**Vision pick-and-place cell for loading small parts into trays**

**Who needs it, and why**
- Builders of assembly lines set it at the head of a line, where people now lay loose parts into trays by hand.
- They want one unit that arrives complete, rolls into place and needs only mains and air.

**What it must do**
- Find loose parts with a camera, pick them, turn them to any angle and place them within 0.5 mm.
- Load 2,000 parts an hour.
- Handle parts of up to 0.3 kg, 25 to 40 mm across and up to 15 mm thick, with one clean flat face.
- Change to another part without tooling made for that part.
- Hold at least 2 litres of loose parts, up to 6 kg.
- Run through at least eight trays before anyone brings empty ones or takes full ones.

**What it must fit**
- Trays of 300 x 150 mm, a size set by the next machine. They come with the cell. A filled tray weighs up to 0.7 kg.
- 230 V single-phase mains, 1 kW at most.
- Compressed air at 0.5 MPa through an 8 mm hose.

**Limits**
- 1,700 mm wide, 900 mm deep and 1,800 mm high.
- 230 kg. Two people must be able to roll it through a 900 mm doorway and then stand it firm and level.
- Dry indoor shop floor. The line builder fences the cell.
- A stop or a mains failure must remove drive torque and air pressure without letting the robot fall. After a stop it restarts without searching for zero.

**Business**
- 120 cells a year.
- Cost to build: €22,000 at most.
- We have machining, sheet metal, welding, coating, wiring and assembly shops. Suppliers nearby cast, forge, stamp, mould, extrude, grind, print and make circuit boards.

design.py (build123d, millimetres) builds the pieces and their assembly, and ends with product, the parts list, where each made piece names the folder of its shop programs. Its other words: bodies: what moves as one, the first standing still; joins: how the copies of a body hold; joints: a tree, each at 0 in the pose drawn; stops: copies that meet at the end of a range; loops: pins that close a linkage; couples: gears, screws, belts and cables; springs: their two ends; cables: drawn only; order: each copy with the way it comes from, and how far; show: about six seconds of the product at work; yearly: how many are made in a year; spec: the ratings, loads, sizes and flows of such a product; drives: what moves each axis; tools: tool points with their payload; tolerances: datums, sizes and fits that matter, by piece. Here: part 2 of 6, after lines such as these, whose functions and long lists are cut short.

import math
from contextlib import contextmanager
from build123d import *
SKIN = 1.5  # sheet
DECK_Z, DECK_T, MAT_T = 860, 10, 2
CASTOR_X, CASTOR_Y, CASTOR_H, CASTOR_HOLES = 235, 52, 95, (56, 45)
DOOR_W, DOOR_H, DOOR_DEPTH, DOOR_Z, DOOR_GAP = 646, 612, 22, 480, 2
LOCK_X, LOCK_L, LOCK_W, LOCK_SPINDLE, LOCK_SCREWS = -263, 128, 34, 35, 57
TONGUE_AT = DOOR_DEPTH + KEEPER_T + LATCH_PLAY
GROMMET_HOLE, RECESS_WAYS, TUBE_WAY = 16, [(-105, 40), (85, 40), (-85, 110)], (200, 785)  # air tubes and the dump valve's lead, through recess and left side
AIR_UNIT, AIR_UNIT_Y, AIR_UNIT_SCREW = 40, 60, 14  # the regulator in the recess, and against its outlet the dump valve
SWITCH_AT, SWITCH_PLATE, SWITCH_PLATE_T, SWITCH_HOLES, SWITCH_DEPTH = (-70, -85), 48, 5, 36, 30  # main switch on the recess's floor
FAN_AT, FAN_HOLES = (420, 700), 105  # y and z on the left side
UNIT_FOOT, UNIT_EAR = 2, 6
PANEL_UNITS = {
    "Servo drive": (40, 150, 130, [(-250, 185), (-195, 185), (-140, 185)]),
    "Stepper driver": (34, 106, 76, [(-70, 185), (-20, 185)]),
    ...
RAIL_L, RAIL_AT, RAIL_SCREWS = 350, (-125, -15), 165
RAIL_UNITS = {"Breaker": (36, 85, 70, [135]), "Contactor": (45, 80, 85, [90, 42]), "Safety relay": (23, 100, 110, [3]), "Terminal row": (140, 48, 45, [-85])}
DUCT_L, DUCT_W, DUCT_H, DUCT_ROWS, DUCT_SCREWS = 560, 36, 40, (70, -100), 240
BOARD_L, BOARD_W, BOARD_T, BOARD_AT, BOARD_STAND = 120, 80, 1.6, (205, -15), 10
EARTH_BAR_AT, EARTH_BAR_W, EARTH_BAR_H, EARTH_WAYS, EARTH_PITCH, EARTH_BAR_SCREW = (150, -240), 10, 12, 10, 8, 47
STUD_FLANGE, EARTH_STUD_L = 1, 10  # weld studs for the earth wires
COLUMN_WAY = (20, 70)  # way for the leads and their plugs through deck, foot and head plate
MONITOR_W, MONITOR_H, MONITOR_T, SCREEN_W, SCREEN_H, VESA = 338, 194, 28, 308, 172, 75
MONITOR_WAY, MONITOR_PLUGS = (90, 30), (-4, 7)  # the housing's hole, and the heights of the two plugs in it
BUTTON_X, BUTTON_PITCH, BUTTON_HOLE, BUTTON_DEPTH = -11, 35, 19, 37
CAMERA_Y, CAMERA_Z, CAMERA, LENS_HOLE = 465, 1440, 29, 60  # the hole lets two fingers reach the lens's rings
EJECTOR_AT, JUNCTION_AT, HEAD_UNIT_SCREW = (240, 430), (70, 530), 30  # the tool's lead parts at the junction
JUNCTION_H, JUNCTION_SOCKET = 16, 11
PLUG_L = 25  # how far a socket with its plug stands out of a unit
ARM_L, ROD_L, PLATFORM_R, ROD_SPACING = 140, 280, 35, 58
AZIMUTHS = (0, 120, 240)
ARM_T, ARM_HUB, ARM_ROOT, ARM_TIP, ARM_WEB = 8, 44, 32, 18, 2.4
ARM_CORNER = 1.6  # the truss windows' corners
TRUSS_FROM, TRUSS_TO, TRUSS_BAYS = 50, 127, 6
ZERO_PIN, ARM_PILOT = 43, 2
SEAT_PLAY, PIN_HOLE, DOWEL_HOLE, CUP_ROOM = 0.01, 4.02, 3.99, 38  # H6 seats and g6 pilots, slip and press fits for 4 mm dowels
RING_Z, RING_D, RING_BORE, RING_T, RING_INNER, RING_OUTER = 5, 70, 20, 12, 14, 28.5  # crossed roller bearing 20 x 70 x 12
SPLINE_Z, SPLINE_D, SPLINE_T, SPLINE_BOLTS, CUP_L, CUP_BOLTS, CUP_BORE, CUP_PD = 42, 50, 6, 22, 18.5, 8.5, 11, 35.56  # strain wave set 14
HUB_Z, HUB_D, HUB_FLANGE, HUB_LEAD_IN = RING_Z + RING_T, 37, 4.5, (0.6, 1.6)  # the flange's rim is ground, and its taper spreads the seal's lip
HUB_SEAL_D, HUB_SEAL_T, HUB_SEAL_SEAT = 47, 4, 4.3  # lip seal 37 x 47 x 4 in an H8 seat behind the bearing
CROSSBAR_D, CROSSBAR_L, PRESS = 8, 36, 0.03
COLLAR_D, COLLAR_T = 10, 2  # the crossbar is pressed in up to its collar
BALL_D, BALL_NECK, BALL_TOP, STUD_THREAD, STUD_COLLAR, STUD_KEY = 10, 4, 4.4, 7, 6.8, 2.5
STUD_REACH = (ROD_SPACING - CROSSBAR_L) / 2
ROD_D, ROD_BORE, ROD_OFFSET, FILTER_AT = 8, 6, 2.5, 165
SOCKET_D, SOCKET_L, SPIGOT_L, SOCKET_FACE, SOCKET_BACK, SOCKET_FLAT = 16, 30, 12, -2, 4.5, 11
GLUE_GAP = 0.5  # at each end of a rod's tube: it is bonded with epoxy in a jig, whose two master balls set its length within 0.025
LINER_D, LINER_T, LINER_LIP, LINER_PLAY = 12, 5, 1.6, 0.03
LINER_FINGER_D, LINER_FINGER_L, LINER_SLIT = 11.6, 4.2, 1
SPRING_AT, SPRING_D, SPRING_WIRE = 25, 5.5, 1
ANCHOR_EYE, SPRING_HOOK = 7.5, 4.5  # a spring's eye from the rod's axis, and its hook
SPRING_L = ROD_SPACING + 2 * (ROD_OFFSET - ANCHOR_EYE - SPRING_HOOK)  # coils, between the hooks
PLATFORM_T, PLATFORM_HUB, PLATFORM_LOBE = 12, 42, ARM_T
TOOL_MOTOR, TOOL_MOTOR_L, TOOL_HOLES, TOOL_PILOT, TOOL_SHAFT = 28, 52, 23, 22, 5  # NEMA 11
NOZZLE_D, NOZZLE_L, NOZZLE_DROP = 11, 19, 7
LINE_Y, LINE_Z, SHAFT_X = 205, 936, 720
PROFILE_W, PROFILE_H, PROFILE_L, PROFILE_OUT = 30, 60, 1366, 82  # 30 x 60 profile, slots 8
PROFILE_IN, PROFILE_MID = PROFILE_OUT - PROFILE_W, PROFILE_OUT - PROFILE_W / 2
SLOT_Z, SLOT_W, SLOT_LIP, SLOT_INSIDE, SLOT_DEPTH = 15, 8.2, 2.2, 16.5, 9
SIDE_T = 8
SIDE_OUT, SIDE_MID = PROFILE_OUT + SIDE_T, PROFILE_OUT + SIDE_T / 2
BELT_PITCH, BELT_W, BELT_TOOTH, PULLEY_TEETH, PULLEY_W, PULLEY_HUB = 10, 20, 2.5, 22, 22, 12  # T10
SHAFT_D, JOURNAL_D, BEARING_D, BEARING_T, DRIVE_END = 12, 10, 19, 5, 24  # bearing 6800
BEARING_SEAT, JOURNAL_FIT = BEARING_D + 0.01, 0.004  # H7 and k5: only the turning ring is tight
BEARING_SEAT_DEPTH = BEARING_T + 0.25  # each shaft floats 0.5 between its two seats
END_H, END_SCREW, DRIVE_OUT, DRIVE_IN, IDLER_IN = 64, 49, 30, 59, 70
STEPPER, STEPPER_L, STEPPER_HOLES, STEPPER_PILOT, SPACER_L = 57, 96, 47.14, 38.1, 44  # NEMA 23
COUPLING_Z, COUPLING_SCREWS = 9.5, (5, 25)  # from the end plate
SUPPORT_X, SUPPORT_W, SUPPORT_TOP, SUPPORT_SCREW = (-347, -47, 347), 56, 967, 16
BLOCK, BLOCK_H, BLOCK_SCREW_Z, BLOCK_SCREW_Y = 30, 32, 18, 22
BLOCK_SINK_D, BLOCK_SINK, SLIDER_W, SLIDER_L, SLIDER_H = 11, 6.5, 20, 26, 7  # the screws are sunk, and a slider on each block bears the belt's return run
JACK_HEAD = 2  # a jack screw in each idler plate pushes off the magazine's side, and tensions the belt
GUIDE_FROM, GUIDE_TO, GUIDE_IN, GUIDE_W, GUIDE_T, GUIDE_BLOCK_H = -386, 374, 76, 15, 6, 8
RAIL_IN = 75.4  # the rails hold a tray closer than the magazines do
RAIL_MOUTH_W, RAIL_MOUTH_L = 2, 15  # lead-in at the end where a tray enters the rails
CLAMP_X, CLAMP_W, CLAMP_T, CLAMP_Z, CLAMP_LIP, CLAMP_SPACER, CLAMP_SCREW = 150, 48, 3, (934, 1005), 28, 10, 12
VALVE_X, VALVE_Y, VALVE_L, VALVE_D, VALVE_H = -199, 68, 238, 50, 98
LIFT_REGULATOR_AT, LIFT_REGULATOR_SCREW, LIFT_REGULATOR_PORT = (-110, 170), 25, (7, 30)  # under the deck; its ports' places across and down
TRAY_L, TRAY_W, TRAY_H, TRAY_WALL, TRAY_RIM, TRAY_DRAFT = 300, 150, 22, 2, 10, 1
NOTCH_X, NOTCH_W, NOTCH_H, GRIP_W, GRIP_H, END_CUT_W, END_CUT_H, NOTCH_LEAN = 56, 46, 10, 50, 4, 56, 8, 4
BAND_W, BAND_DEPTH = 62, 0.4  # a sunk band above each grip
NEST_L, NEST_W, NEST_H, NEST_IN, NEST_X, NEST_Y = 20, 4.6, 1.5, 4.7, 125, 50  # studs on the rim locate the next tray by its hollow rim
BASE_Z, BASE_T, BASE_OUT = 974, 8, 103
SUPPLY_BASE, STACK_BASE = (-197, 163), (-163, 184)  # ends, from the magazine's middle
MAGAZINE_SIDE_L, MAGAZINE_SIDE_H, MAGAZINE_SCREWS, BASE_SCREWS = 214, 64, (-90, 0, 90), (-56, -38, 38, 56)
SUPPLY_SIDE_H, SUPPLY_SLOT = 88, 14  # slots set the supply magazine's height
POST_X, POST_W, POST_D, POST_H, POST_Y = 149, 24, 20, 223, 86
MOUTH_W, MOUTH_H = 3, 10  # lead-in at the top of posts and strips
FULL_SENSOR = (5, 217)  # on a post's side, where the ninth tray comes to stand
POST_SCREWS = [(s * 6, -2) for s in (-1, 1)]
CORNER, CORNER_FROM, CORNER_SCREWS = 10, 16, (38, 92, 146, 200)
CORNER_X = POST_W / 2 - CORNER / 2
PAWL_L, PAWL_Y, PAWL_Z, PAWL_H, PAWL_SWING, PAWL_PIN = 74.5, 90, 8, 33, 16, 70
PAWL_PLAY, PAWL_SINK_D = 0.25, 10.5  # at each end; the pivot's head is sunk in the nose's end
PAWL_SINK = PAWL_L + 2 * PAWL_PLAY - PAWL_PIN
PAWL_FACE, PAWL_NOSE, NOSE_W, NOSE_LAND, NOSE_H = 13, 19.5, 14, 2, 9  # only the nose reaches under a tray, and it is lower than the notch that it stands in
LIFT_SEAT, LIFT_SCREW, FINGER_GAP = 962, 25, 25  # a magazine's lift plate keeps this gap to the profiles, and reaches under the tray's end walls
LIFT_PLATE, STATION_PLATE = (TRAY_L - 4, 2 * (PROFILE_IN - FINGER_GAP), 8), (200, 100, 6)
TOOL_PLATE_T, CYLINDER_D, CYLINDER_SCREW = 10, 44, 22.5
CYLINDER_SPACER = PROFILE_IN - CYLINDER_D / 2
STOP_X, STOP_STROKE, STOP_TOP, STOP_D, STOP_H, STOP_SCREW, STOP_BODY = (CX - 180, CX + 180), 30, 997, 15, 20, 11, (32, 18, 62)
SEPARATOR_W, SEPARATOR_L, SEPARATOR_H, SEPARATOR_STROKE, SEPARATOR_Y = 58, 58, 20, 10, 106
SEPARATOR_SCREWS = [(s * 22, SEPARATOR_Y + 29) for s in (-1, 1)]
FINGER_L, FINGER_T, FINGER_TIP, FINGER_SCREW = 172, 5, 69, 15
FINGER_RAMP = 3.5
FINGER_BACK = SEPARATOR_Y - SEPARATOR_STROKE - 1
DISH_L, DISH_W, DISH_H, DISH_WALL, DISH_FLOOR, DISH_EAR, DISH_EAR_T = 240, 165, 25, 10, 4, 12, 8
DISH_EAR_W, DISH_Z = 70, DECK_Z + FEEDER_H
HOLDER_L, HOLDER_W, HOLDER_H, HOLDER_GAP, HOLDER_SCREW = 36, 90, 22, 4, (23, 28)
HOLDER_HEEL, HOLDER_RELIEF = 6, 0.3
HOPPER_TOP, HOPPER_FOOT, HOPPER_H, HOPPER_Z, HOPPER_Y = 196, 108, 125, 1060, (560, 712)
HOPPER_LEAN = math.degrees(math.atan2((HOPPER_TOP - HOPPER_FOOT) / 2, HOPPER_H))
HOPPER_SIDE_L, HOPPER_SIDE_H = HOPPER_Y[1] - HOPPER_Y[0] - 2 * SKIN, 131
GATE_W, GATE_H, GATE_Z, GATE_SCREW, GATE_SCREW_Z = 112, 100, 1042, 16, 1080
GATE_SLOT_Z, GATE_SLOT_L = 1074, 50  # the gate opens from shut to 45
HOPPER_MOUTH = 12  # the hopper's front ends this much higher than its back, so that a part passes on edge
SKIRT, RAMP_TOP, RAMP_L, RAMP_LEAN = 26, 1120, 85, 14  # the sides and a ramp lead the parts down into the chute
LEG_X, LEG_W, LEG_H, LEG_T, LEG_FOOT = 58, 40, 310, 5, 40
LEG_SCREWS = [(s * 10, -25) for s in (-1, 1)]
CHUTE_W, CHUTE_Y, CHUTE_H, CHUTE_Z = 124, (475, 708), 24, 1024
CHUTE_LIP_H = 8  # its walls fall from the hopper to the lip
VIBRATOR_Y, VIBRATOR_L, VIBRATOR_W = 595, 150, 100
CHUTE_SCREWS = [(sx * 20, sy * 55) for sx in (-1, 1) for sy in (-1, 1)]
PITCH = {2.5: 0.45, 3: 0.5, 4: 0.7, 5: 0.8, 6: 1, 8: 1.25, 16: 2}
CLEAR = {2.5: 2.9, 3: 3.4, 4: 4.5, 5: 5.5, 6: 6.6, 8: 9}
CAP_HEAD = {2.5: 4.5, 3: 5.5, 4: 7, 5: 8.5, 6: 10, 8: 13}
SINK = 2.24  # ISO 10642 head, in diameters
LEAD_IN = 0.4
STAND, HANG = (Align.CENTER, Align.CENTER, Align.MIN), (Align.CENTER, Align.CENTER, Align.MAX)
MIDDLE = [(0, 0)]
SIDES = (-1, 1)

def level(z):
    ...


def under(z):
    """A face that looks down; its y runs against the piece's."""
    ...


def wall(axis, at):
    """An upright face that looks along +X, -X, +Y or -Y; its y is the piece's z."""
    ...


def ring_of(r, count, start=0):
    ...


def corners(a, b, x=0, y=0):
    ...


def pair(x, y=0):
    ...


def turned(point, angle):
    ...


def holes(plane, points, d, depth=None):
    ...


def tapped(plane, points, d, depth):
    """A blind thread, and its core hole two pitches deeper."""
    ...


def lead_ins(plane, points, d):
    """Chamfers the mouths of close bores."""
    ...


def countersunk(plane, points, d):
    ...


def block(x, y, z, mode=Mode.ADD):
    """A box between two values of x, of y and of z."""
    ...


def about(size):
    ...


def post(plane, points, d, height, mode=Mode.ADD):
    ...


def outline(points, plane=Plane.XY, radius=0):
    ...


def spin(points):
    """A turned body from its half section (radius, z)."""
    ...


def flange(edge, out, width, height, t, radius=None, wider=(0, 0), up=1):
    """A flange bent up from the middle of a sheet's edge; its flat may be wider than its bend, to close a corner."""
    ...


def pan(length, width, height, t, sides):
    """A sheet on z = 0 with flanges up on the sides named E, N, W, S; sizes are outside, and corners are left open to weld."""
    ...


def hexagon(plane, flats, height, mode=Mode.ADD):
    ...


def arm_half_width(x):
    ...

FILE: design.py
def truss_windows():
    """Triangles between the chords and a zigzag web."""
    step = (TRUSS_TO - TRUSS_FROM) / (TRUSS_BAYS + 1)
    nodes = [(x := TRUSS_FROM + k * step, (-1) ** k * (arm_half_width(x) - ARM_WEB / 2)) for k in range(TRUSS_BAYS + 2)]
    with BuildSketch(level(-ARM_T / 2)) as windows:
        for k in range(TRUSS_BAYS):
            a, b, c = (Vector(*p) for p in nodes[k:k + 3])
            sides = [(b - c).length, (c - a).length, (a - b).length]
            centre, radius = (a * sides[0] + b * sides[1] + c * sides[2]) / sum(sides), (b - a).cross(c - a).length / sum(sides)
            points = [centre + (p - centre) * (1 - ARM_WEB / 2 / radius) for p in (a, b, c)]
            Polygon(*(points if k % 2 else points[::-1]), align=None)
        fillet(windows.vertices(), ARM_CORNER)
    return windows.sketch


def make_upper_arm():
    with BuildPart() as arm:
        with BuildSketch(level(-ARM_T / 2)) as plan:
            Polygon((0, -ARM_ROOT / 2), (ARM_L, -ARM_TIP / 2), (ARM_L, ARM_TIP / 2), (0, ARM_ROOT / 2), align=None)
            Circle(ARM_HUB / 2)
            fillet([v for v in plan.vertices() if 0 < v.X < ARM_HUB and abs(v.Y) > 1], 10)
            with Locations((ARM_L, 0)):
                Circle(ARM_TIP / 2)
        extrude(amount=ARM_T)
        extrude(truss_windows(), ARM_T, dir=(0, 0, 1), mode=Mode.SUBTRACT)
        post(level(ARM_T / 2), MIDDLE, 38, RING_Z - ARM_T / 2)
        post(level(RING_Z), MIDDLE, RING_BORE - 0.04, ARM_PILOT)  # pilot in the bearing
        chamfer(arm.edges().group_by(Axis.Z)[-1], LEAD_IN)
        holes(Plane.XY, ring_of(RING_INNER, 6), CLEAR[3])
        holes(Plane.XY, [(ZERO_PIN, 0)], PIN_HOLE)
        holes(Plane.XY, [(ARM_L, 0)], CROSSBAR_D)
        lead_ins(under(-ARM_T / 2), [(ARM_L, 0)], CROSSBAR_D)
    return arm.part


def make_crossbar():
    """Pressed through an arm's end or a lobe of the platform, until its collar seats and the balls stand even."""
    with BuildPart() as bar:
        r, seat, end = (CROSSBAR_D + PRESS) / 2, PLATFORM_LOBE / 2, CROSSBAR_L / 2
        spin([(0, -end), (r - 0.6, -end), (r - 0.2, 0.4 - end), (r - 0.2, -seat - COLLAR_T), (COLLAR_D / 2, -seat - COLLAR_T), (COLLAR_D / 2, -seat),
              (r, -seat), (r, seat), (r - 0.2, seat + 1), (r - 0.2, end - 0.4), (r - 0.6, end), (0, end)])
        for face in (level(end), under(-end)):
            tapped(face, MIDDLE, 4, STUD_THREAD + 1.5)
    return bar.part


def make_ball_stud():
    """The ball's centre is the origin."""
    with BuildPart() as stud:
        Sphere(BALL_D / 2)
        spin([(0, 0), (BALL_NECK / 2, 0), (BALL_NECK / 2, 4 - STUD_REACH), (STUD_COLLAR / 2, 2.5 - STUD_REACH), (STUD_COLLAR / 2, -STUD_REACH), (1.5, -STUD_REACH), (1.5, -STUD_REACH - 1.5),
              (2, -STUD_REACH - 1.5), (2, 0.5 - STUD_REACH - STUD_THREAD), (1.5, -STUD_REACH - STUD_THREAD), (0, -STUD_REACH - STUD_THREAD)])
        block(about(BALL_D), about(BALL_D), (BALL_TOP, BALL_D), Mode.SUBTRACT)
        holes(level(BALL_TOP), MIDDLE, STUD_KEY, 4)
        hexagon(level(BALL_TOP - 3), STUD_KEY, 3, Mode.SUBTRACT)
    return stud.part


def make_socket():
    """The rod runs along +z; the ball lies ROD_OFFSET toward -x."""
    with BuildPart() as socket:
        Sphere(SOCKET_D / 2)
        end, spigot = SOCKET_L + SPIGOT_L, ROD_BORE / 2 - 0.05
        spin([(0, 0), (ROD_D / 2, 0), (ROD_D / 2, SOCKET_L), (spigot, SOCKET_L), (spigot, end - 0.5), (spigot - 0.5, end), (0, end)])
        block((-SOCKET_D, SOCKET_FACE), about(SOCKET_D), (-SOCKET_D, SOCKET_FLAT), Mode.SUBTRACT)
        block((SOCKET_BACK, SOCKET_D), about(SOCKET_D), about(SOCKET_D), Mode.SUBTRACT)
        holes(wall("-X", SOCKET_FACE), MIDDLE, LINER_D, LINER_T)
        lead_ins(wall("-X", SOCKET_FACE), MIDDLE, LINER_D)
        holes(Plane.YZ, MIDDLE, 7)
        holes(Plane.YZ, [(0, SPRING_AT)], 3)  # M3 for the spring's anchor
    return socket.part


def make_liner():
    """Four thin fingers stand out of the socket and spring over the ball, whose centre is the origin."""
    with BuildPart() as liner:
        back, r = ROD_OFFSET + SOCKET_FACE + LINER_T, (LINER_D + 0.06) / 2
        finger, root = LINER_FINGER_D / 2, LINER_FINGER_L - LINER_LIP
        spin([(2.5, -LINER_LIP), (finger, -LINER_LIP), (finger, root), (r, root + 0.3), (r, back - LEAD_IN), (r - LEAD_IN, back), (2.5, back)])
        Sphere(BALL_D / 2 + LINER_PLAY, mode=Mode.SUBTRACT)
        with PolarLocations(0, 2, 0, 180):
            block(about(2 * LINER_D), about(LINER_SLIT), (-LINER_LIP, root), Mode.SUBTRACT)
    return liner.part


def make_rod():
    with BuildPart() as rod:
        Cylinder(ROD_D / 2, ROD_L - 2 * (SOCKET_L + GLUE_GAP), align=STAND)
        Hole(ROD_BORE / 2)
    return rod.part


def make_rod_spring():
    with BuildPart() as spring:
        Cylinder(SPRING_D / 2, SPRING_L, align=STAND)
        Hole(SPRING_D / 2 - SPRING_WIRE)
    return spring.part


def make_platform():
    with BuildPart() as platform:
        with BuildSketch() as plan:
            Circle(PLATFORM_HUB / 2)
            with PolarLocations(0, 3):
                Rectangle(PLATFORM_R + 7, PLATFORM_LOBE, align=(Align.MIN, Align.CENTER))
            fillet([v for v in plan.vertices() if math.hypot(v.X, v.Y) < PLATFORM_R], 4)
        extrude(amount=PLATFORM_T / 2, both=True)
        holes(level(PLATFORM_T / 2), MIDDLE, TOOL_PILOT + 0.04, 2.5)
        lead_ins(level(PLATFORM_T / 2), MIDDLE, TOOL_PILOT + 0.04)
        holes(Plane.XY, MIDDLE, 16)
        holes(Plane.XY, corners(TOOL_HOLES, TOOL_HOLES), CLEAR[2.5])
        for a in AZIMUTHS:
            cheek = Plane(Rot(0, 0, a) * wall("-Y", -PLATFORM_LOBE / 2).location)
            holes(cheek, [(PLATFORM_R, 0)], CROSSBAR_D, PLATFORM_LOBE)
            lead_ins(cheek, [(PLATFORM_R, 0)], CROSSBAR_D)
    return platform.part


def make_nozzle():
    with BuildPart() as nozzle:
        Cylinder(NOZZLE_D / 2, NOZZLE_L, align=HANG)
        chamfer(nozzle.edges().filter_by(GeomType.CIRCLE), 0.5)
        holes(Plane.XY, MIDDLE, TOOL_SHAFT + 0.02, 8.5)
        holes(under(-NOZZLE_L), MIDDLE, 5, 6)  # M5 for the cup's stem
        holes(Plane.XY, MIDDLE, 5 - PITCH[5])
        holes(wall("+X", NOZZLE_D / 2), [(0, -4)], 3, NOZZLE_D / 2)
    return nozzle.part


# ================================================================ Conveyor
def slot_outline(centre, angle):
    """A T-slot that opens along the angle."""
    half = [(0, SLOT_W / 2), (-SLOT_LIP, SLOT_W / 2), (-SLOT_LIP, SLOT_INSIDE / 2), (-4.8, SLOT_INSIDE / 2), (-SLOT_DEPTH, SLOT_W / 2)]
    points = [turned((PROFILE_W / 2 + u, v), angle) for u, v in half + [(u, -v) for u, v in half[::-1]]]
    return [(x, y + centre) for x, y in points]


def make_profile():
    with BuildPart() as profile:
        with BuildSketch():
            RectangleRounded(PROFILE_W, PROFILE_H, 2)
            for s in SIDES:
                for angle in (0, 180, s * 90):
                    Polygon(*slot_outline(s * SLOT_Z, angle), align=None, mode=Mode.SUBTRACT)
                with Locations((0, s * SLOT_Z)):
                    Circle(3.4, mode=Mode.SUBTRACT)
            Polygon((-13, -4.5), (-8.5, -4.5), (-4, -9), (4, -9), (8.5, -4.5), (13, -4.5), (13, 4.5), (8.5, 4.5), (4, 9), (-4, 9), (-8.5, 4.5), (-13, 4.5), align=None, mode=Mode.SUBTRACT)
        extrude(amount=PROFILE_L / 2, both=True)
    return profile.part


def bearing_seat():
    """In the face of an end plate that looks at the profile."""
    holes(level(SIDE_T), MIDDLE, BEARING_SEAT, BEARING_SEAT_DEPTH)
    lead_ins(level(SIDE_T), MIDDLE, BEARING_SEAT)
    holes(Plane.XY, MIDDLE, 14)


def make_drive_end_plate():
    with BuildPart() as plate:
        block((-DRIVE_OUT, DRIVE_IN), about(END_H), (0, SIDE_T))
        fillet(plate.edges().filter_by(Axis.Z), 2)
        bearing_seat()
        holes(Plane.XY, [(END_SCREW, s * SLOT_Z) for s in SIDES], CLEAR[6])
    return plate.part


def make_motor_end_plate():
    with BuildPart() as plate:
        add(make_drive_end_plate())
        holes(Plane.XY, corners(STEPPER_HOLES, STEPPER_HOLES), 4)
    return plate.part


def make_idler_end_plate():
    with BuildPart() as plate:
        with BuildSketch():
            Rectangle(IDLER_IN, END_H, align=(Align.MIN, Align.CENTER))
            Circle(END_H / 2)
            with Locations(*[(END_SCREW + 2, s * SLOT_Z) for s in SIDES]):
                SlotCenterToCenter(4, CLEAR[6], mode=Mode.SUBTRACT)  # belt tension
        extrude(amount=SIDE_T)
        bearing_seat()
        tapped(wall("+X", IDLER_IN), [(0, SIDE_T / 2)], 3, 13)  # jack screw
    return plate.part


SET_SCREW_Y = PROFILE_MID - PULLEY_W / 2 - PULLEY_HUB / 2


FLAT_W = 8


def shaft_flats(rear_end):
    """Place and height of the flats for the set screws of pulleys and coupling."""
    return [(s * SET_SCREW_Y, SHAFT_D / 2 - 1) for s in SIDES] + [(SIDE_OUT + COUPLING_Z + COUPLING_SCREWS[0], JOURNAL_D / 2 - 1)] * (rear_end > 0)


def conveyor_shaft(rear_end):
    with BuildPart() as shaft:
        r, j, end = SHAFT_D / 2, (JOURNAL_D + JOURNAL_FIT) / 2, SIDE_OUT  # bright bar h9
        spin([(0, -end), (j - 0.5, -end), (j, 0.5 - end), (j, -PROFILE_OUT), (r - LEAD_IN, -PROFILE_OUT), (r, LEAD_IN - PROFILE_OUT), (r, PROFILE_OUT - LEAD_IN), (r - LEAD_IN, PROFILE_OUT),
              (j, PROFILE_OUT), (j, end + rear_end - 0.5), (j - 0.5, end + rear_end), (0, end + rear_end)])
        for z, height in shaft_flats(rear_end):
            block((height, SHAFT_D), about(SHAFT_D), [z + v for v in about(FLAT_W)], Mode.SUBTRACT)
    return shaft.part


def make_drive_shaft():
    return conveyor_shaft(DRIVE_END)


def make_idler_shaft():
    return conveyor_shaft(0)


def make_motor_spacer():
    with BuildPart() as spacer:
        with BuildSketch():
            RectangleRounded(STEPPER, STEPPER, 4)
        extrude(amount=SPACER_L)
        holes(Plane.XY, MIDDLE, 32)
        holes(level(SPACER_L), MIDDLE, STEPPER_PILOT + 0.04, 3)
        holes(Plane.XY, corners(STEPPER_HOLES, STEPPER_HOLES), CLEAR[4])
        holes(wall("+X", STEPPER / 2), [(0, COUPLING_Z + z) for z in COUPLING_SCREWS], 8, STEPPER / 2)  # reach the coupling's screws
    return spacer.part


SUPPORT_SLOT_SCREWS = corners(2 * SUPPORT_SCREW, 2 * SLOT_Z, 0, LINE_Z)


def side_edge(height):
    """The upper edge of a side plate whose y is the height."""
    return Plane((0, height, SIDE_T / 2), (1, 0, 0), (0, 1, 0))


def make_support():
    with BuildPart() as support:
        block(about(SUPPORT_W), (DECK_Z, SUPPORT_TOP), (0, SIDE_T))
        holes(Plane.XY, SUPPORT_SLOT_SCREWS + pair(SUPPORT_SCREW, DECK_Z + BLOCK_SCREW_Z), CLEAR[6])
        tapped(side_edge(SUPPORT_TOP), pair(SUPPORT_SCREW), 4, 7)
    return support.part


def make_support_block():
    with BuildPart() as foot:
        block(about(SUPPORT_W), (0, BLOCK), (0, BLOCK_H))
        holes(Plane.XY, pair(SUPPORT_SCREW, BLOCK_SCREW_Y), CLEAR[6])
        holes(level(BLOCK_H), pair(SUPPORT_SCREW, BLOCK_SCREW_Y), BLOCK_SINK_D, BLOCK_SINK)
        tapped(wall("-Y", 0), pair(SUPPORT_SCREW, BLOCK_SCREW_Z), 6, 10)
    return foot.part


def make_guide_block():
    with BuildPart() as riser:
        block(about(SUPPORT_W), (-8, SIDE_T / 2), (0, GUIDE_BLOCK_H))
        holes(Plane.XY, pair(SUPPORT_SCREW), CLEAR[4])
    return riser.part


def make_guide_rail():
    with BuildPart() as rail:
        face = SIDE_MID - RAIL_IN
        block((GUIDE_FROM, GUIDE_TO), (face - GUIDE_W, face), about(GUIDE_T))
        extrude(outline([(GUIDE_FROM, face - RAIL_MOUTH_W), (GUIDE_FROM + RAIL_MOUTH_L, face), (GUIDE_FROM, face)]), GUIDE_T, both=True, mode=Mode.SUBTRACT)
        holes(Plane.XY, [(x + s * SUPPORT_SCREW, 0) for x in SUPPORT_X for s in SIDES], CLEAR[4])
    return rail.part


def make_clamp_lip():
    """Its pad holds the tray down on the station's lift; y runs down from its top."""
    with BuildPart() as lip:
        block(about(CLAMP_W), (2 * CLAMP_T, CLAMP_Z[1] - CLAMP_Z[0]), (0, CLAMP_T))
        flange((0, 2 * CLAMP_T, 0), (0, -1), CLAMP_W, CLAMP_LIP, CLAMP_T)
        holes(Plane.XY, pair(CLAMP_SCREW, CLAMP_Z[1] - LINE_Z - SLOT_Z), CLEAR[6])
    return lip.part


def make_clamp_spacer():
    with BuildPart() as spacer:
        block(about(CLAMP_W), (-25, 14), (0, CLAMP_SPACER))
        holes(Plane.XY, pair(CLAMP_SCREW), CLEAR[6])
    return spacer.part


def make_valve_cover():
    """Lies on its front, with its top toward -y."""
    with BuildPart() as cover:
        pan(VALVE_L, VALVE_H, VALVE_D, SKIN, "EWS")
    return cover.part


# ================================================================ Magazines, lifts and trays
def make_magazine_side():
    with BuildPart() as side:
        block(about(MAGAZINE_SIDE_L), (BASE_Z - MAGAZINE_SIDE_H, BASE_Z), (0, SIDE_T))
        holes(Plane.XY, [(x, LINE_Z + s * SLOT_Z) for x in MAGAZINE_SCREWS for s in SIDES], CLEAR[6])
        tapped(side_edge(BASE_Z), [(x, 0) for x in BASE_SCREWS], 4, 10)
    return side.part


def make_supply_side():
    with BuildPart() as side:
        with BuildSketch():
            with Locations((0, BASE_Z - SUPPLY_SIDE_H / 2)):
                Rectangle(MAGAZINE_SIDE_L, SUPPLY_SIDE_H)
            with Locations(*[(x, LINE_Z + s * SLOT_Z - SUPPLY_SLOT / 2) for x in MAGAZINE_SCREWS for s in SIDES]):
                SlotCenterToCenter(SUPPLY_SLOT, CLEAR[6], rotation=90, mode=Mode.SUBTRACT)
        extrude(amount=SIDE_T)
        tapped(side_edge(BASE_Z), [(x, 0) for x in BASE_SCREWS], 4, 10)
    return side.part


def magazine_base(ends, wing):
    """y runs outward from the conveyor's middle."""
    with BuildPart() as base:
        block(ends, (GUIDE_IN, BASE_OUT), about(BASE_T))
        if wing:
            block(about(SEPARATOR_W + 10), (GUIDE_IN, SEPARATOR_Y + SEPARATOR_L), about(BASE_T))
            holes(Plane.XY, SEPARATOR_SCREWS, 4)
        fillet(base.edges().filter_by(Axis.Z), 2)
        holes(Plane.XY, [(x, SIDE_MID) for x in BASE_SCREWS] + [(s * POST_X + x, POST_Y + y) for s in SIDES for x, y in POST_SCREWS], CLEAR[4])
    return base.part


def make_supply_base():
    return magazine_base(SUPPLY_BASE, True)


def make_stack_base():
    return magazine_base(STACK_BASE, False)


def mouth(plane, face):
    """The lead-in at the top of a post or strip, whose face toward the trays lies at this x of the plane."""
    extrude(outline([(face, POST_H - MOUTH_H), (face + MOUTH_W, POST_H), (face, POST_H)], plane), POST_W, both=True, mode=Mode.SUBTRACT)


def magazine_post(hand):
    """y runs outward; the corner strip is on the side of the hand."""
    with BuildPart() as part:
        Box(POST_W, POST_D, POST_H, align=STAND)
        tapped(under(0), [(x, -y) for x, y in POST_SCREWS], 4, 10)
        holes(Plane.XZ, [(hand * CORNER_X, z) for z in CORNER_SCREWS], CLEAR[4])
        holes(Plane.YZ, [(PAWL_Y - POST_Y, PAWL_Z)], 5)
        mouth(Plane.YZ, -POST_D / 2)
        if hand > 0:
            tapped(wall("-X", -POST_W / 2), [(-FULL_SENSOR[0], FULL_SENSOR[1])], 5, 9)
    return part.part


def make_left_post():
    return magazine_post(-1)


def make_right_post():
    return magazine_post(1)


def post_strip(foot):
    """The trays lie toward -x."""
    with BuildPart() as strip:
        block(about(CORNER), about(CORNER), (foot, POST_H))
        holes(Plane.XZ, [(0, z) for z in CORNER_SCREWS], 4)
        mouth(Plane.XZ, -CORNER / 2)
    return strip.part


def make_corner_strip():
    """Ends above the belts, so that a tray passes under it."""
    return post_strip(CORNER_FROM)


def make_stop_strip():
    """At the far end of the stack magazine it reaches down, and stops a tray under the stack."""
    return post_strip(0)


def stack_pawl(hand):
    """Turns about z; x points to the trays and y up. Its back slopes, so that its weight lays it on its heel from the end of its swing.

    The nose, at the end on the side of the hand, carries the stack by a notch. The next tray so takes the stack's weight 3 before its rim meets the nose's slope.
    """
    with BuildPart() as pawl:
        top, swing = PAWL_H - PAWL_Z, math.radians(PAWL_SWING)
        toe = (PAWL_Z - 7 * math.sin(swing)) / math.cos(swing)
        extrude(outline([(-7, -toe), (1, -PAWL_Z), (11, -PAWL_Z), (PAWL_FACE, 10), (PAWL_FACE, top), (7, top), (-7, 8)]), PAWL_L / 2, both=True)
        nose = [(PAWL_FACE, top - NOSE_H), (PAWL_NOSE, top - NOSE_LAND), (PAWL_NOSE, top), (PAWL_FACE, top)]
        extrude(outline(nose, level(hand * (PAWL_L - NOSE_W) / 2)), NOSE_W / 2, both=True)
        holes(Plane.XY, MIDDLE, 6.2)
        holes(Plane((0, 0, hand * PAWL_L / 2), z_dir=(0, 0, hand)), MIDDLE, PAWL_SINK_D, PAWL_SINK)
    return pawl.part


def make_left_pawl():
    return stack_pawl(-1)


def make_right_pawl():
    return stack_pawl(1)


def make_finger_plate():
    """y runs outward from the conveyor's middle. The ramps on its fingers wedge the stack 2 off its lowest tray."""
    with BuildPart() as finger:
        block(about(FINGER_L), (TRAY_W / 2 + 3, FINGER_BACK + TOOL_PLATE_T), (0, FINGER_T))
        block(about(SEPARATOR_W + 6), (FINGER_BACK, FINGER_BACK + TOOL_PLATE_T), (0, FINGER_T), Mode.SUBTRACT)
        for s in SIDES:
            block([s * NOTCH_X + v for v in about(NOTCH_W - 8)], (FINGER_TIP, FINGER_BACK), (0, FINGER_T))
        fillet(finger.edges().filter_by(Axis.Z), 2)
        ramp = outline([(FINGER_TIP, FINGER_T - FINGER_RAMP), (FINGER_TIP + FINGER_RAMP, FINGER_T), (FINGER_TIP, FINGER_T)], Plane.YZ)
        extrude(ramp, FINGER_L / 2, both=True, mode=Mode.SUBTRACT)
        holes(Plane.XY, pair(FINGER_SCREW, FINGER_BACK - TOOL_PLATE_T / 2), CLEAR[4])
    return finger.part


def tray_plate(length, width, t):
    with BuildPart() as plate:
        with BuildSketch():
            RectangleRounded(length, width, 5)
        extrude(amount=t)
        countersunk(level(t), pair(LIFT_SCREW), 5)
    return plate.part


def make_lift_plate():
    return tray_plate(*LIFT_PLATE)


def make_station_plate():
    """It rises too little above the belts' channels for a finger to get under it."""
    return tray_plate(*STATION_PLATE)


def cylinder_spacer(screw):
    with BuildPart() as spacer:
        Box(2 * screw + 16, 40, CYLINDER_SPACER, align=STAND)
        holes(Plane.XY, pair(screw), CLEAR[5])
    return spacer.part


def make_lift_spacer():
    return cylinder_spacer(CYLINDER_SCREW)


def make_stop_spacer():
    return cylinder_spacer(STOP_SCREW)


def make_stop_pad():
    with BuildPart() as pad:
        Cylinder(STOP_D / 2, STOP_H, align=STAND)
        chamfer(pad.edges().filter_by(GeomType.CIRCLE), 1)
        tapped(under(0), MIDDLE, 4, 10)
    return pad.part


def drafted(length, width, radius, z0, z1, taper, mode=Mode.ADD):
    with BuildSketch(level(z0)) as sketch:
        RectangleRounded(length, width, radius)
    extrude(sketch.sketch, abs(z1 - z0), dir=(0, 0, 1 if z1 > z0 else -1), taper=taper, mode=mode)


def notch(plane, width, height, reach, mode=Mode.SUBTRACT):
    """A notch in a wall's edge, with sides that lean to shut off."""
    foot = width / 2 + height * math.tan(math.radians(NOTCH_LEAN))
    extrude(outline([(-foot, 0), (foot, 0), (width / 2, height), (-width / 2, height)], plane), reach, both=True, mode=mode)

def make_tray_notches():
    """The room for the separator's fingers, and the grips."""
    with BuildPart() as notches:
        for s in SIDES:
            for x, width, height in ((-NOTCH_X, NOTCH_W, NOTCH_H), (0, GRIP_W, GRIP_H), (NOTCH_X, NOTCH_W, NOTCH_H)):
                notch(Plane((x, s * TRAY_W / 2, 0), (1, 0, 0), (0, -1, 0)), width, height, 2 * TRAY_WALL, Mode.ADD)
    return notches.part


def stud_feet(z, less=0):
    with BuildSketch(level(z)) as feet:
        with Locations(*corners(2 * NEST_X, TRAY_W - 2 * NEST_IN)):
            RectangleRounded(NEST_L - less, NEST_W - less, 2 - less / 2)
        with Locations(*corners(TRAY_L - 2 * NEST_IN, 2 * NEST_Y)):
            RectangleRounded(NEST_W - less, NEST_L - less, 2 - less / 2)
    return feet.sketch


def make_tray_outside():
    """What the tray shows from above; the mould's upper half is cut from it."""
    with BuildPart() as tray:
        drafted(TRAY_L, TRAY_W, 3, 0, TRAY_H, TRAY_DRAFT)
        drafted(TRAY_L - 2 * TRAY_RIM, TRAY_W - 2 * TRAY_RIM, 3, TRAY_H, TRAY_WALL, TRAY_DRAFT, Mode.SUBTRACT)
        fillet(tray.edges().group_by(Axis.Z)[1], 1)
        for s in SIDES:
            notch(Plane((s * (TRAY_L - TRAY_RIM) / 2, 0, TRAY_H), (0, 1, 0), (-1, 0, 0)), END_CUT_W, END_CUT_H, TRAY_RIM)
            foot, lean = s * (TRAY_W / 2 - BAND_DEPTH), s * TRAY_H * math.tan(math.radians(TRAY_DRAFT))
            extrude(outline([(foot, 0), (s * TRAY_W, 0), (s * TRAY_W, TRAY_H), (foot - lean, TRAY_H)], Plane.YZ), BAND_W / 2, both=True, mode=Mode.SUBTRACT)
        extrude(stud_feet(TRAY_H), NEST_H, taper=45)
    return tray.part


def make_tray():
    with BuildPart() as tray:
        add(make_tray_outside())
        with BuildPart(mode=Mode.SUBTRACT):  # the rim is hollow from below
            drafted(TRAY_L - 2 * TRAY_WALL, TRAY_W - 2 * TRAY_WALL, 1.5, 0, TRAY_H - TRAY_WALL, TRAY_DRAFT)
            drafted(TRAY_L - 2 * (TRAY_RIM - TRAY_WALL + 0.4), TRAY_W - 2 * (TRAY_RIM - TRAY_WALL + 0.4), 4, 0, TRAY_H, -TRAY_DRAFT, Mode.SUBTRACT)
            for s in SIDES:
                notch(Plane((s * (TRAY_L - TRAY_RIM) / 2, 0, TRAY_H), (0, 1, 0), (-1, 0, 0)), END_CUT_W + 2 * TRAY_WALL, END_CUT_H + TRAY_WALL, TRAY_RIM)
        extrude(stud_feet(TRAY_H - TRAY_WALL, 0.4), NEST_H, taper=45, mode=Mode.SUBTRACT)  # each stud is cored to the wall
        add(make_tray_notches(), mode=Mode.SUBTRACT)
    return tray.part


# ================================================================ Feeder and hopper
def make_feeder_plate():
    with BuildPart() as dish:
        with BuildSketch():
            RectangleRounded(DISH_L, DISH_W, 4)
        extrude(amount=DISH_H)
        with BuildSketch():
            RectangleRounded(DISH_L + 2 * DISH_EAR, DISH_EAR_W, 6)
        extrude(amount=DISH_EAR_T)
        fillet([e for e in dish.edges().filter_by(Axis.Z) if abs(abs(e.center().X) - DISH_L / 2) + abs(abs(e.center().Y) - DISH_EAR_W / 2) < 0.1], 3.5)
        with BuildSketch(level(DISH_FLOOR)):
            RectangleRounded(DISH_L - 2 * DISH_WALL, DISH_W - 2 * DISH_WALL, 9)
        extrude(amount=DISH_H, mode=Mode.SUBTRACT)
    return dish.part


def ear_pocket():
    with BuildSketch() as pocket:
        RectangleRounded(2 * DISH_EAR + 0.2, DISH_EAR_W + 0.2, 6)
    return pocket.sketch


def make_plate_holder():
    """A strap clamp: it stands on its heel and on an ear of the feeder plate; x runs outward from the plate's wall."""
    with BuildPart() as holder:
        block((HOLDER_GAP, HOLDER_L), about(HOLDER_W), (0, HOLDER_H))
        extrude(ear_pocket(), DISH_EAR_T, mode=Mode.SUBTRACT)
        block((0, HOLDER_L - HOLDER_HEEL), about(HOLDER_W), (0, HOLDER_RELIEF), Mode.SUBTRACT)
        points = [(HOLDER_SCREW[0], s * HOLDER_SCREW[1]) for s in SIDES]
        holes(Plane.XY, points, CLEAR[5])
        holes(level(HOLDER_H), points, 10, 8)
    return holder.part


def hopper_end(gate):
    with BuildPart() as end:
        extrude(outline([(-HOPPER_FOOT / 2, 0), (HOPPER_FOOT / 2, 0), (HOPPER_TOP / 2, HOPPER_H), (-HOPPER_TOP / 2, HOPPER_H)]), SKIN)
        if gate:
            block(about(HOPPER_TOP), (0, HOPPER_MOUTH), (0, SKIN), Mode.SUBTRACT)
            holes(Plane.XY, pair(GATE_SCREW, GATE_SCREW_Z - HOPPER_Z), CLEAR[4])
    return end.part


def make_hopper_front():
    return hopper_end(True)


def make_hopper_back():
    return hopper_end(False)


def make_hopper_side():
    """x runs to the rear; its skirt hangs in the chute."""
    with BuildPart() as side:
        front, back = about(HOPPER_SIDE_L)
        extrude(outline([(front, -SKIRT), (back - 16, -SKIRT), (back, 0), (back, HOPPER_SIDE_H), (front, HOPPER_SIDE_H)]), SKIN)
    return side.part


def make_hopper_ramp():
    """y runs up its slope, to its top edge."""
    lean = math.radians(HOPPER_LEAN)
    top, foot = (HOPPER_FOOT / 2 + (RAMP_TOP - down * math.cos(math.radians(RAMP_LEAN)) - HOPPER_Z) * math.tan(lean) - 2 * SKIN / math.cos(lean) for down in (0, RAMP_L))
    with BuildPart() as ramp:
        extrude(outline([(-foot, -RAMP_L), (foot, -RAMP_L), (top, 0), (-top, 0)]), SKIN)
    return ramp.part


def make_hopper_gate():
    with BuildPart() as gate:
        with BuildSketch():
            with Locations((0, GATE_H / 2)):
                RectangleRounded(GATE_W, GATE_H, 2)
            with Locations(*pair(GATE_SCREW, GATE_SLOT_Z - GATE_Z)):
                SlotOverall(GATE_SLOT_L, CLEAR[4], rotation=90, mode=Mode.SUBTRACT)
        extrude(amount=SKIN)
    return gate.part


def make_hopper_leg():
    with BuildPart() as leg:
        block(about(LEG_W), (-LEG_FOOT, -2 * LEG_T), (0, LEG_T))
        flange((0, -2 * LEG_T, 0), (0, 1), LEG_W, LEG_H, LEG_T)
        holes(Plane.XY, LEG_SCREWS, CLEAR[6])
    return leg.part


def make_chute():
    with BuildPart() as chute:
        pan(CHUTE_W, CHUTE_Y[1] - CHUTE_Y[0], CHUTE_H, SKIN, "ENW")
        lip, gate = (y - sum(CHUTE_Y) / 2 for y in (CHUTE_Y[0], HOPPER_Y[0]))
        extrude(outline([(lip, CHUTE_LIP_H), (gate, CHUTE_H), (lip, CHUTE_H)], Plane.YZ), CHUTE_W, both=True, mode=Mode.SUBTRACT)
        holes(Plane.XY, [(x, y + VIBRATOR_Y - sum(CHUTE_Y) / 2) for x, y in CHUTE_SCREWS], CLEAR[4])
    return chute.part


# ================================================================ Standard parts and bought units
def shank(d, top, length):
    spin([(0, top), (d / 2, top), (d / 2, 0.1 * d - length), (0.39 * d, -length), (0, -length)])


def make_cap_screw(d, length):
    with BuildPart() as screw:
        r = CAP_HEAD[d] / 2
        spin([(0, 0), (r, 0), (r, 0.9 * d), (0.9 * r, d), (0, d)])
        shank(d, 0, length)
        hexagon(level(0.45 * d), 0.8 * d, d, Mode.SUBTRACT)
    return screw.part


def make_button_screw(d, length):
    with BuildPart() as screw:
        spin([(0, 0), (0.95 * d, 0), (0.95 * d, 0.08 * d), (0.75 * d, 0.35 * d), (0.4 * d, 0.55 * d), (0, 0.55 * d)])
        shank(d, 0, length)
        hexagon(level(0.2 * d), 0.6 * d, d, Mode.SUBTRACT)
    return screw.part


def make_countersunk_screw(d, length):
    with BuildPart() as screw:
        spin([(0, 0), (SINK * d / 2, 0), (0, -SINK * d / 2)])
        shank(d, 0, length)
        hexagon(under(0), 0.6 * d, 0.4 * d, Mode.SUBTRACT)
    return screw.part


def make_set_screw(d, length):
    with BuildPart() as screw:
        shank(d, 0, length)
        hexagon(under(0), 0.5 * d, 0.39 * length, Mode.SUBTRACT)
    return screw.part


def make_jack_screw():
    with BuildPart() as screw:
        hexagon(Plane.XY, 5.5, JACK_HEAD)
        shank(3, 0, 12)
    return screw.part


def make_shoulder_screw(length):
    """ISO 7379, shoulder 6, M5; the shoulder seats on z = 0."""
    with BuildPart() as screw:
        spin([(0, 0), (2.99, 0), (2.99, length), (5, length), (5, length + 4.5), (0, length + 4.5)])
        shank(5, 0, 8)
        hexagon(level(length + 2), 3, 3, Mode.SUBTRACT)
    return screw.part


def make_nut(d, flats, height):
    with BuildPart() as nut:
        hexagon(Plane.XY, flats, height)
        Hole(d / 2)
    return nut.part


def make_nyloc_nut():
    with BuildPart() as nut:
        hexagon(Plane.XY, 7, 3.2)
        Cylinder(3.3, 5, align=STAND)
        Hole(2)
    return nut.part


def make_earth_stud():
    with BuildPart() as stud:
        spin([(0, 0), (2.75, 0), (2.75, STUD_FLANGE), (2, STUD_FLANGE), (2, EARTH_STUD_L), (0, EARTH_STUD_L)])
    return stud.part


def make_spring_anchor():
    """Its eye is the origin, and its thread runs along +z."""
    with BuildPart() as anchor:
        block(about(2.6), about(1.4), (-2, 2))
        post(level(2), MIDDLE, 3, ANCHOR_EYE + 1)
        holes(Plane.XZ, MIDDLE, 1.4)
    return anchor.part


def make_ring(bore, d, height):
    with BuildPart() as ring:
        Cylinder(d / 2, height, align=STAND)
        Hole(bore / 2)
    return ring.part


def make_dowel(d, length):
    with BuildPart() as dowel:
        Cylinder(d / 2, length, align=STAND)
        chamfer(dowel.edges().filter_by(GeomType.CIRCLE), 0.5)
    return dowel.part


def make_slot_nut(d):
    """Hammer nut for slot 8; it bears under the lips on z = 0, and the slot runs along x."""
    with BuildPart() as nut:
        extrude(outline([(-8, 0), (-8, -2.4), (-6.2, -4.2), (6.2, -4.2), (8, -2.4), (8, 0)], Plane.YZ), 3.9, both=True)
        Box(7.8, 7.8, 1.6, align=STAND)
        Hole(d / 2)
    return nut.part


def make_o_ring(bore, cord):
    with BuildPart() as ring:
        with BuildSketch(Plane.XZ):
            with Locations(((bore + cord) / 2, 0)):
                Circle(cord / 2)
        revolve(axis=Axis.Z)
    return ring.part


def make_levelling_foot():
    with BuildPart() as foot:
        spin([(0, 7), (54, 7), (54, 11), (46, 20), (30, 30), (13, 35), (13, 48), (8, 48), (8, 160), (0, 160)])
        hexagon(level(48), 24, 14)
    return foot.part


def make_foot_pad():
    with BuildPart() as pad:
        Cylinder(53, 7, align=STAND)
    return pad.part


def make_castor_fork():
    with BuildPart() as fork:
        Box(77, 67, 2.5, align=HANG)
        post(under(-2.5), MIDDLE, 50, 10)
        for y in (13, -15.5):
            extrude(outline([(22, -12), (-24, -12), (-36, -60), (-30, -67), (-18, -65)], Plane((0, y + 2.5, 0), (1, 0, 0), (0, -1, 0))), 2.5, dir=(0, -1, 0))
        post(Plane((-25, 17, 37.5 - CASTOR_H), z_dir=(0, -1, 0)), MIDDLE, 8, 34)
        holes(Plane.XY, corners(*CASTOR_HOLES), CLEAR[6], 2.5)
    return fork.part


def make_castor_wheel():
    with BuildPart() as wheel:
        Cylinder(37.5, 25)
        fillet(wheel.edges().filter_by(GeomType.CIRCLE), 4)
        Hole(4.05)
    return wheel.part


def make_lock_case():
    """The door's face is z = 0, and the cabinet lies toward +z."""
    with BuildPart() as case:
        with BuildSketch():
            SlotOverall(LOCK_L, LOCK_W, rotation=90)
        extrude(amount=-6)
        fillet(case.edges().group_by(Axis.Z)[0], 2.5)
        with BuildSketch():
            RectangleRounded(24, 100, 2)
        extrude(amount=DOOR_DEPTH)
        post(under(-6), [(0, 42)], 15, 1.5)  # release button
        holes(Plane.XY, [(0, LOCK_SPINDLE)], 12.1)
        holes(Plane.XY, [(0, s * LOCK_SCREWS) for s in SIDES], 4, 5.2)
    return case.part


def make_lock_handle():
    with BuildPart() as handle:
        with BuildSketch(level(-6.1)):
            with Locations((0, -25)):
                SlotOverall(82, 19, rotation=90)
        extrude(amount=-4)
        post(level(-6.1), MIDDLE, 12, TONGUE_AT + 6.1)
        block(about(8), about(8), (0, TONGUE_AT + 2.9))
        holes(level(TONGUE_AT + 2.9), MIDDLE, 5, 10)
    return handle.part


def make_lock_tongue():
    with BuildPart() as tongue:
        with BuildSketch():
            with Locations((-22, 0)):
                SlotOverall(64, 20)
            Rectangle(8.1, 8.1, mode=Mode.SUBTRACT)
        extrude(amount=3)
    return tongue.part


def make_fan():
    with BuildPart() as fan:
        with BuildSketch():
            RectangleRounded(120, 120, 6)
            Circle(58, mode=Mode.SUBTRACT)
            Circle(22)
            Rectangle(118, 4)
            Rectangle(4, 118)
        extrude(amount=25)
        holes(Plane.XY, corners(FAN_HOLES, FAN_HOLES), 4)
    return fan.part


def make_wall_fitting(d, flats, out):
    """A gland or union with its lock nut; it stands outside on z = 0."""
    with BuildPart() as fitting:
        hexagon(Plane.XY, flats, 6)
        spin([(0, -12), (d / 2, -12), (d / 2, out - 4), (d / 2 - 3, out), (0, out)])
        Hole(4.6)
    return fitting.part


def make_regulator():
    with BuildPart() as regulator:
        block(about(AIR_UNIT), about(AIR_UNIT), (0, 50))
        post(Plane((0, 20, 28), z_dir=(0, 1, 0)), MIDDLE, 30, 38)  # knob
        post(Plane((0, -20, 28), z_dir=(0, -1, 0)), MIDDLE, 36, 80)  # filter bowl
        post(level(50), MIDDLE, 38, 18)  # gauge
        holes(under(0), pair(AIR_UNIT_SCREW), 5, 10)
    return regulator.part


def make_lift_regulator():
    """Hangs by its foot from z = 0, with its ports toward -x."""
    with BuildPart() as regulator:
        block(about(24), about(2 * LIFT_REGULATOR_SCREW + 12), (-4, 0))
        block(about(24), about(30), (-42, 0))
        post(wall("-X", -12), pair(LIFT_REGULATOR_PORT[0], -LIFT_REGULATOR_PORT[1]), 11, 8)  # push-in ports
        post(under(-42), MIDDLE, 20, 22)  # knob
        post(wall("-Y", -15), [(0, -24)], 22, 4)  # gauge
        holes(Plane.XY, [(0, s * LIFT_REGULATOR_SCREW) for s in SIDES], CLEAR[5])
    return regulator.part


def make_dump_valve():
    """A module of the regulator's series, whose inlet is coupled face to face with the regulator's outlet."""
    with BuildPart() as valve:
        block(about(AIR_UNIT), about(AIR_UNIT), (0, 50))
        block(about(22), (20, 62), (13, 43))  # coil and its plug
        post(Plane((0, -20, 28), z_dir=(0, -1, 0)), MIDDLE, 16, 32)  # silencer
        holes(under(0), pair(AIR_UNIT_SCREW), 5, 10)
    return valve.part


def make_main_switch():
    """It lies against the back of the sheet with z = 0."""
    with BuildPart() as body:
        with BuildSketch():
            RectangleRounded(43, 43, 4)
        extrude(amount=-SWITCH_DEPTH)
        holes(Plane.XY, MIDDLE, 6.1, 6)
        holes(Plane.XY, corners(SWITCH_HOLES, SWITCH_HOLES), 4, 12)
    return body.part


def make_switch_plate():
    with BuildPart() as plate:
        with BuildSketch():
            RectangleRounded(SWITCH_PLATE, SWITCH_PLATE, 3)
        extrude(amount=SWITCH_PLATE_T)
        post(Plane.XY, MIDDLE, 38, 18)  # ring for the padlock
        holes(level(18), MIDDLE, 30, 18 - SWITCH_PLATE_T)
        holes(Plane.YZ, [(0, 13)], 7)
        holes(Plane.XY, MIDDLE, 6.1)
        holes(Plane.XY, corners(SWITCH_HOLES, SWITCH_HOLES), CLEAR[4])
        holes(level(SWITCH_PLATE_T), corners(SWITCH_HOLES, SWITCH_HOLES), 8.2, SWITCH_PLATE_T / 2)
    return plate.part


def make_switch_knob():
    with BuildPart() as knob:
        seat = level(SWITCH_PLATE_T + 0.1)
        post(seat, MIDDLE, 29, 4)
        with BuildSketch(seat):
            SlotOverall(29, 8, rotation=90)
        extrude(amount=20, taper=3)
        post(level(-6), MIDDLE, 6, 12)
        holes(Plane.YZ, [(0, 13)], 7)  # takes the padlock when it is off
    return knob.part


def make_hole_plug():
    with BuildPart() as plug:
        seat = GROMMET_HOLE / 2
        spin([(0, -5), (seat - 0.4, -5), (seat + 0.4, -SKIN - 0.5), (seat + 0.4, -SKIN), (seat, -SKIN), (seat, 0), (seat + 2, 0), (seat + 1, 1.5), (0, 1.5)])
    return plug.part


def make_panel_unit(name):
    width, height, depth, _ = PANEL_UNITS[name]
    with BuildPart() as unit:
        block(about(width), about(height + 4 * UNIT_EAR), (0, UNIT_FOOT))
        block(about(width), about(height), (0, depth - 8))
        for y in (-0.3, 0, 0.3):  # plugs
            block(about(0.4 * width), [y * height + v for v in about(0.22 * height)], (0, depth))
        holes(Plane.XY, [(0, s * (height / 2 + UNIT_EAR)) for s in SIDES], CLEAR[4])
    return unit.part


def make_din_rail():
    """Top hat rail 35 x 7.5."""
    with BuildPart() as rail:
        half = [(13.5, 0), (13.5, 6.5), (17.5, 6.5), (17.5, 7.5), (12.5, 7.5), (12.5, 1)]
        extrude(outline(half + [(-y, z) for y, z in half[::-1]], Plane.YZ), RAIL_L / 2, both=True)
        holes(Plane.XY, pair(RAIL_SCREWS), CLEAR[4])
    return rail.part


def make_rail_unit(name):
    width, height, depth, _ = RAIL_UNITS[name]
    with BuildPart() as unit:
        block(about(width), about(height), (3, 0.7 * depth))
        block(about(width), about(0.55 * height), (3, depth))
        block(about(width), about(31), (0, 7.5), Mode.SUBTRACT)
        block(about(width), about(35), (6.5, 7.5), Mode.SUBTRACT)
    return unit.part


EARTH_TERMINALS = [((EARTH_WAYS - 1) * EARTH_PITCH / 2 - k * EARTH_PITCH, 0) for k in range(EARTH_WAYS)]


def make_earth_bar():
    """Each way has a screw of its own."""
    with BuildPart() as bar:
        block(about(2 * (EARTH_BAR_SCREW + UNIT_EAR)), about(EARTH_BAR_W), (0, UNIT_FOOT))
        block(about(EARTH_WAYS * EARTH_PITCH + 2), about(EARTH_BAR_W), (0, EARTH_BAR_H))
        post(level(EARTH_BAR_H), EARTH_TERMINALS, 6, 3)
        holes(Plane.XZ, [(x, EARTH_BAR_H / 2) for x, _ in EARTH_TERMINALS], 4)
        holes(Plane.XY, pair(EARTH_BAR_SCREW), CLEAR[4])
    return bar.part


def make_duct():
    with BuildPart() as duct:
        block(about(DUCT_L), about(DUCT_W), (0, DUCT_H))
        block(about(DUCT_L), about(DUCT_W - 4), (2, DUCT_H), Mode.SUBTRACT)
        with Locations((0, 0, 10)), GridLocations(40, 0, 14, 1):
            Box(10, DUCT_W, DUCT_H, align=STAND, mode=Mode.SUBTRACT)
        holes(Plane.XY, pair(DUCT_SCREWS), CLEAR[4])
    return duct.part


def make_standoff():
    with BuildPart() as standoff:
        hexagon(Plane.XY, 5.5, BOARD_STAND)
        shank(3, 0, 6)
        holes(level(BOARD_STAND), MIDDLE, 3, 7)
    return standoff.part


def make_monitor():
    """Its back is z = 0."""
    with BuildPart() as monitor:
        Box(MONITOR_W, MONITOR_H, MONITOR_T, align=STAND)
        chamfer(monitor.edges().group_by(Axis.Z)[-1], 1.5)
        block(about(SCREEN_W + 8), about(SCREEN_H + 8), (MONITOR_T - 3, MONITOR_T), Mode.SUBTRACT)
        holes(under(0), corners(VESA, VESA), 4, 8)
        x, (video, supply) = MONITOR_WAY[0], (z - MONITOR_WAY[1] for z in MONITOR_PLUGS)
        block([x + v for v in about(18)], [video + v for v in about(8)], (-PLUG_L, 0))
        post(under(0), [(x, -supply)], 9, PLUG_L)
    return monitor.part


def make_screen_surround():
    with BuildPart() as surround:
        Box(SCREEN_W + 8, SCREEN_H + 8, 3, align=STAND)
        block(about(SCREEN_W), about(SCREEN_H), (1, 3), Mode.SUBTRACT)
        Box(SCREEN_W - 8, SCREEN_H - 8, 1, align=STAND, mode=Mode.SUBTRACT)
    return surround.part


def make_screen():
    with BuildPart() as screen:
        Box(SCREEN_W, SCREEN_H, 2, align=STAND)
    return screen.part


def make_panel_insert(width, height, proud, deep, rim):
    """Stands on z = 0 by its rim, with its body in the sheet's window."""
    with BuildPart() as insert:
        with BuildSketch():
            RectangleRounded(width + 2 * rim, height + 2 * rim, rim)
        extrude(amount=proud)
        Box(width, height, deep, align=HANG)
    return insert.part


def make_usb_socket():
    with BuildPart() as socket:
        add(make_panel_insert(16, 26, 2, 20, 2))
        for x in (-4, 4):
            block((x - 2.5, x + 2.5), about(13), (-8, 2), Mode.SUBTRACT)
    return socket.part


def make_grommet(bore, hole, t):
    """Lines a hole in a wall whose face is z = 0: a flange in front, a tapered lip that springs out behind."""
    with BuildPart() as grommet:
        inner, seat, lip, rim = bore / 2, hole / 2, hole / 2 + 0.5, hole / 2 + 1.5
        spin([(inner, -t - 2), (seat - 0.4, -t - 2), (lip, -t - 0.5), (lip, -t), (seat, -t), (seat, 0), (rim, 0), (rim, 2), (inner, 2)])
    return grommet.part


def make_column_bush():
    """Lines a column's cable way; its flange lies on z = 0."""
    with BuildPart() as bush:
        for grow, height in ((-0.1, -DECK_T), (2, 2)):
            with BuildSketch():
                RectangleRounded(COLUMN_WAY[0] + 2 * grow, COLUMN_WAY[1] + 2 * grow, 6 + grow)
                RectangleRounded(COLUMN_WAY[0] - 2.2, COLUMN_WAY[1] - 2.2, 4.9, mode=Mode.SUBTRACT)
            extrude(amount=height)
    return bush.part


def make_push_button():
    with BuildPart() as button:
        spin([(0, -30), (8.5, -30), (8.5, -16), (BUTTON_HOLE / 2, -16), (BUTTON_HOLE / 2, 0), (12.5, 0), (11, 2), (8.5, 2), (8.5, 0.8), (7.5, 0.8), (7.5, 2), (0, 2)])
        for x in (-5, 0, 5):  # rows of solder tabs
            block((x - 0.4, x + 0.4), about(8), (-BUTTON_DEPTH, -30))
    return button.part


def make_stop_button():
    """An emergency stop: a mushroom head on the body of a push button."""
    with BuildPart() as button:
        add(make_push_button())
        spin([(0, 0), (10, 0), (10, 9), (15, 11), (15, 17), (11, 21), (0, 21)])
    return button.part


def make_camera():
    """Looks down; its screw holes are in the face toward +y."""
    with BuildPart() as camera:
        Box(CAMERA, CAMERA, 42)
        spin([(0, -21), (12.7, -21), (12.7, -25), (14.4, -25), (14.4, -57), (13, -57), (12, -54), (0, -54)])  # C-mount lens
        holes(wall("+Y", CAMERA / 2), pair(10), 3, 6)
        block(about(22), about(8), (21, 21 + PLUG_L))  # USB 3 plug with lock screws
    return camera.part


def make_ejector():
    with BuildPart() as ejector:
        block(about(16), about(70), (0, 4))
        block(about(16), about(48), (0, 45))
        holes(Plane.XY, [(0, s * HEAD_UNIT_SCREW) for s in SIDES], CLEAR[4])
    return ejector.part


def make_junction():
    """Two keyed M12 sockets, drawn with their plugs."""
    with BuildPart() as junction:
        block(about(70), about(20), (0, 4))
        block(about(48), about(20), (0, JUNCTION_H))
        post(level(JUNCTION_H), pair(JUNCTION_SOCKET), 15, PLUG_L)
        holes(Plane.XY, pair(HEAD_UNIT_SCREW), CLEAR[4])
    return junction.part


def make_bearing_outer_ring():
    """With a seal on each side."""
    with BuildPart() as ring:
        p, h, c, lip = 21, 3.4, RING_T / 2, 20.53
        spin([(lip, 0), (RING_D / 2 - 0.6, 0), (RING_D / 2, 0.6), (RING_D / 2, RING_T - 0.6), (RING_D / 2 - 0.6, RING_T), (lip, RING_T), (lip, RING_T - 1), (p, RING_T - 1),
              (p, c + h), (p + h, c), (p, c - h), (p, 1), (lip, 1)])
        holes(Plane.XY, ring_of(RING_OUTER, 6), CLEAR[3])
        holes(under(0), ring_of(RING_OUTER, 6), 6.5, 3.3)
    return ring.part


def make_bearing_inner_ring():
    """The crossed rollers are drawn as one ridge."""
    with BuildPart() as ring:
        p, h, c, r = 20.75, 3.4, RING_T / 2, RING_BORE / 2
        spin([(r, 0.6), (r + 0.6, 0), (p - 0.25, 0), (p - 0.25, c - h), (p, c - h), (p + h, c), (p, c + h), (p - 0.25, c + h), (p - 0.25, RING_T), (r + 0.6, RING_T), (r, RING_T - 0.6)])
        holes(Plane.XY, ring_of(RING_INNER, 6), 3)
    return ring.part


def make_hub_seal():
    """Its back is z = 0; it is open toward the grease, and its lip is drawn as it lies on the hub."""
    with BuildPart() as seal:
        r, rim = HUB_D / 2, (HUB_SEAL_D + 0.06) / 2
        spin([(r + 1.2, 0), (rim, 0), (rim, HUB_SEAL_T - LEAD_IN), (rim - LEAD_IN, HUB_SEAL_T), (rim - 1.4, HUB_SEAL_T), (rim - 1.4, 1.2), (r + 1.8, 1.2), (r + 1.2, 3.4), (r + 0.4, 3.4), (r, 3), (r, 2.6)])
    return seal.part


def make_circular_spline():
    with BuildPart() as ring:
        Cylinder(SPLINE_D / 2, SPLINE_T, align=STAND)
        chamfer(ring.edges().filter_by(GeomType.CIRCLE), 0.5)
        Hole(0.501 * CUP_PD)
        holes(Plane.XY, ring_of(SPLINE_BOLTS, 6), 3.5)
    return ring.part
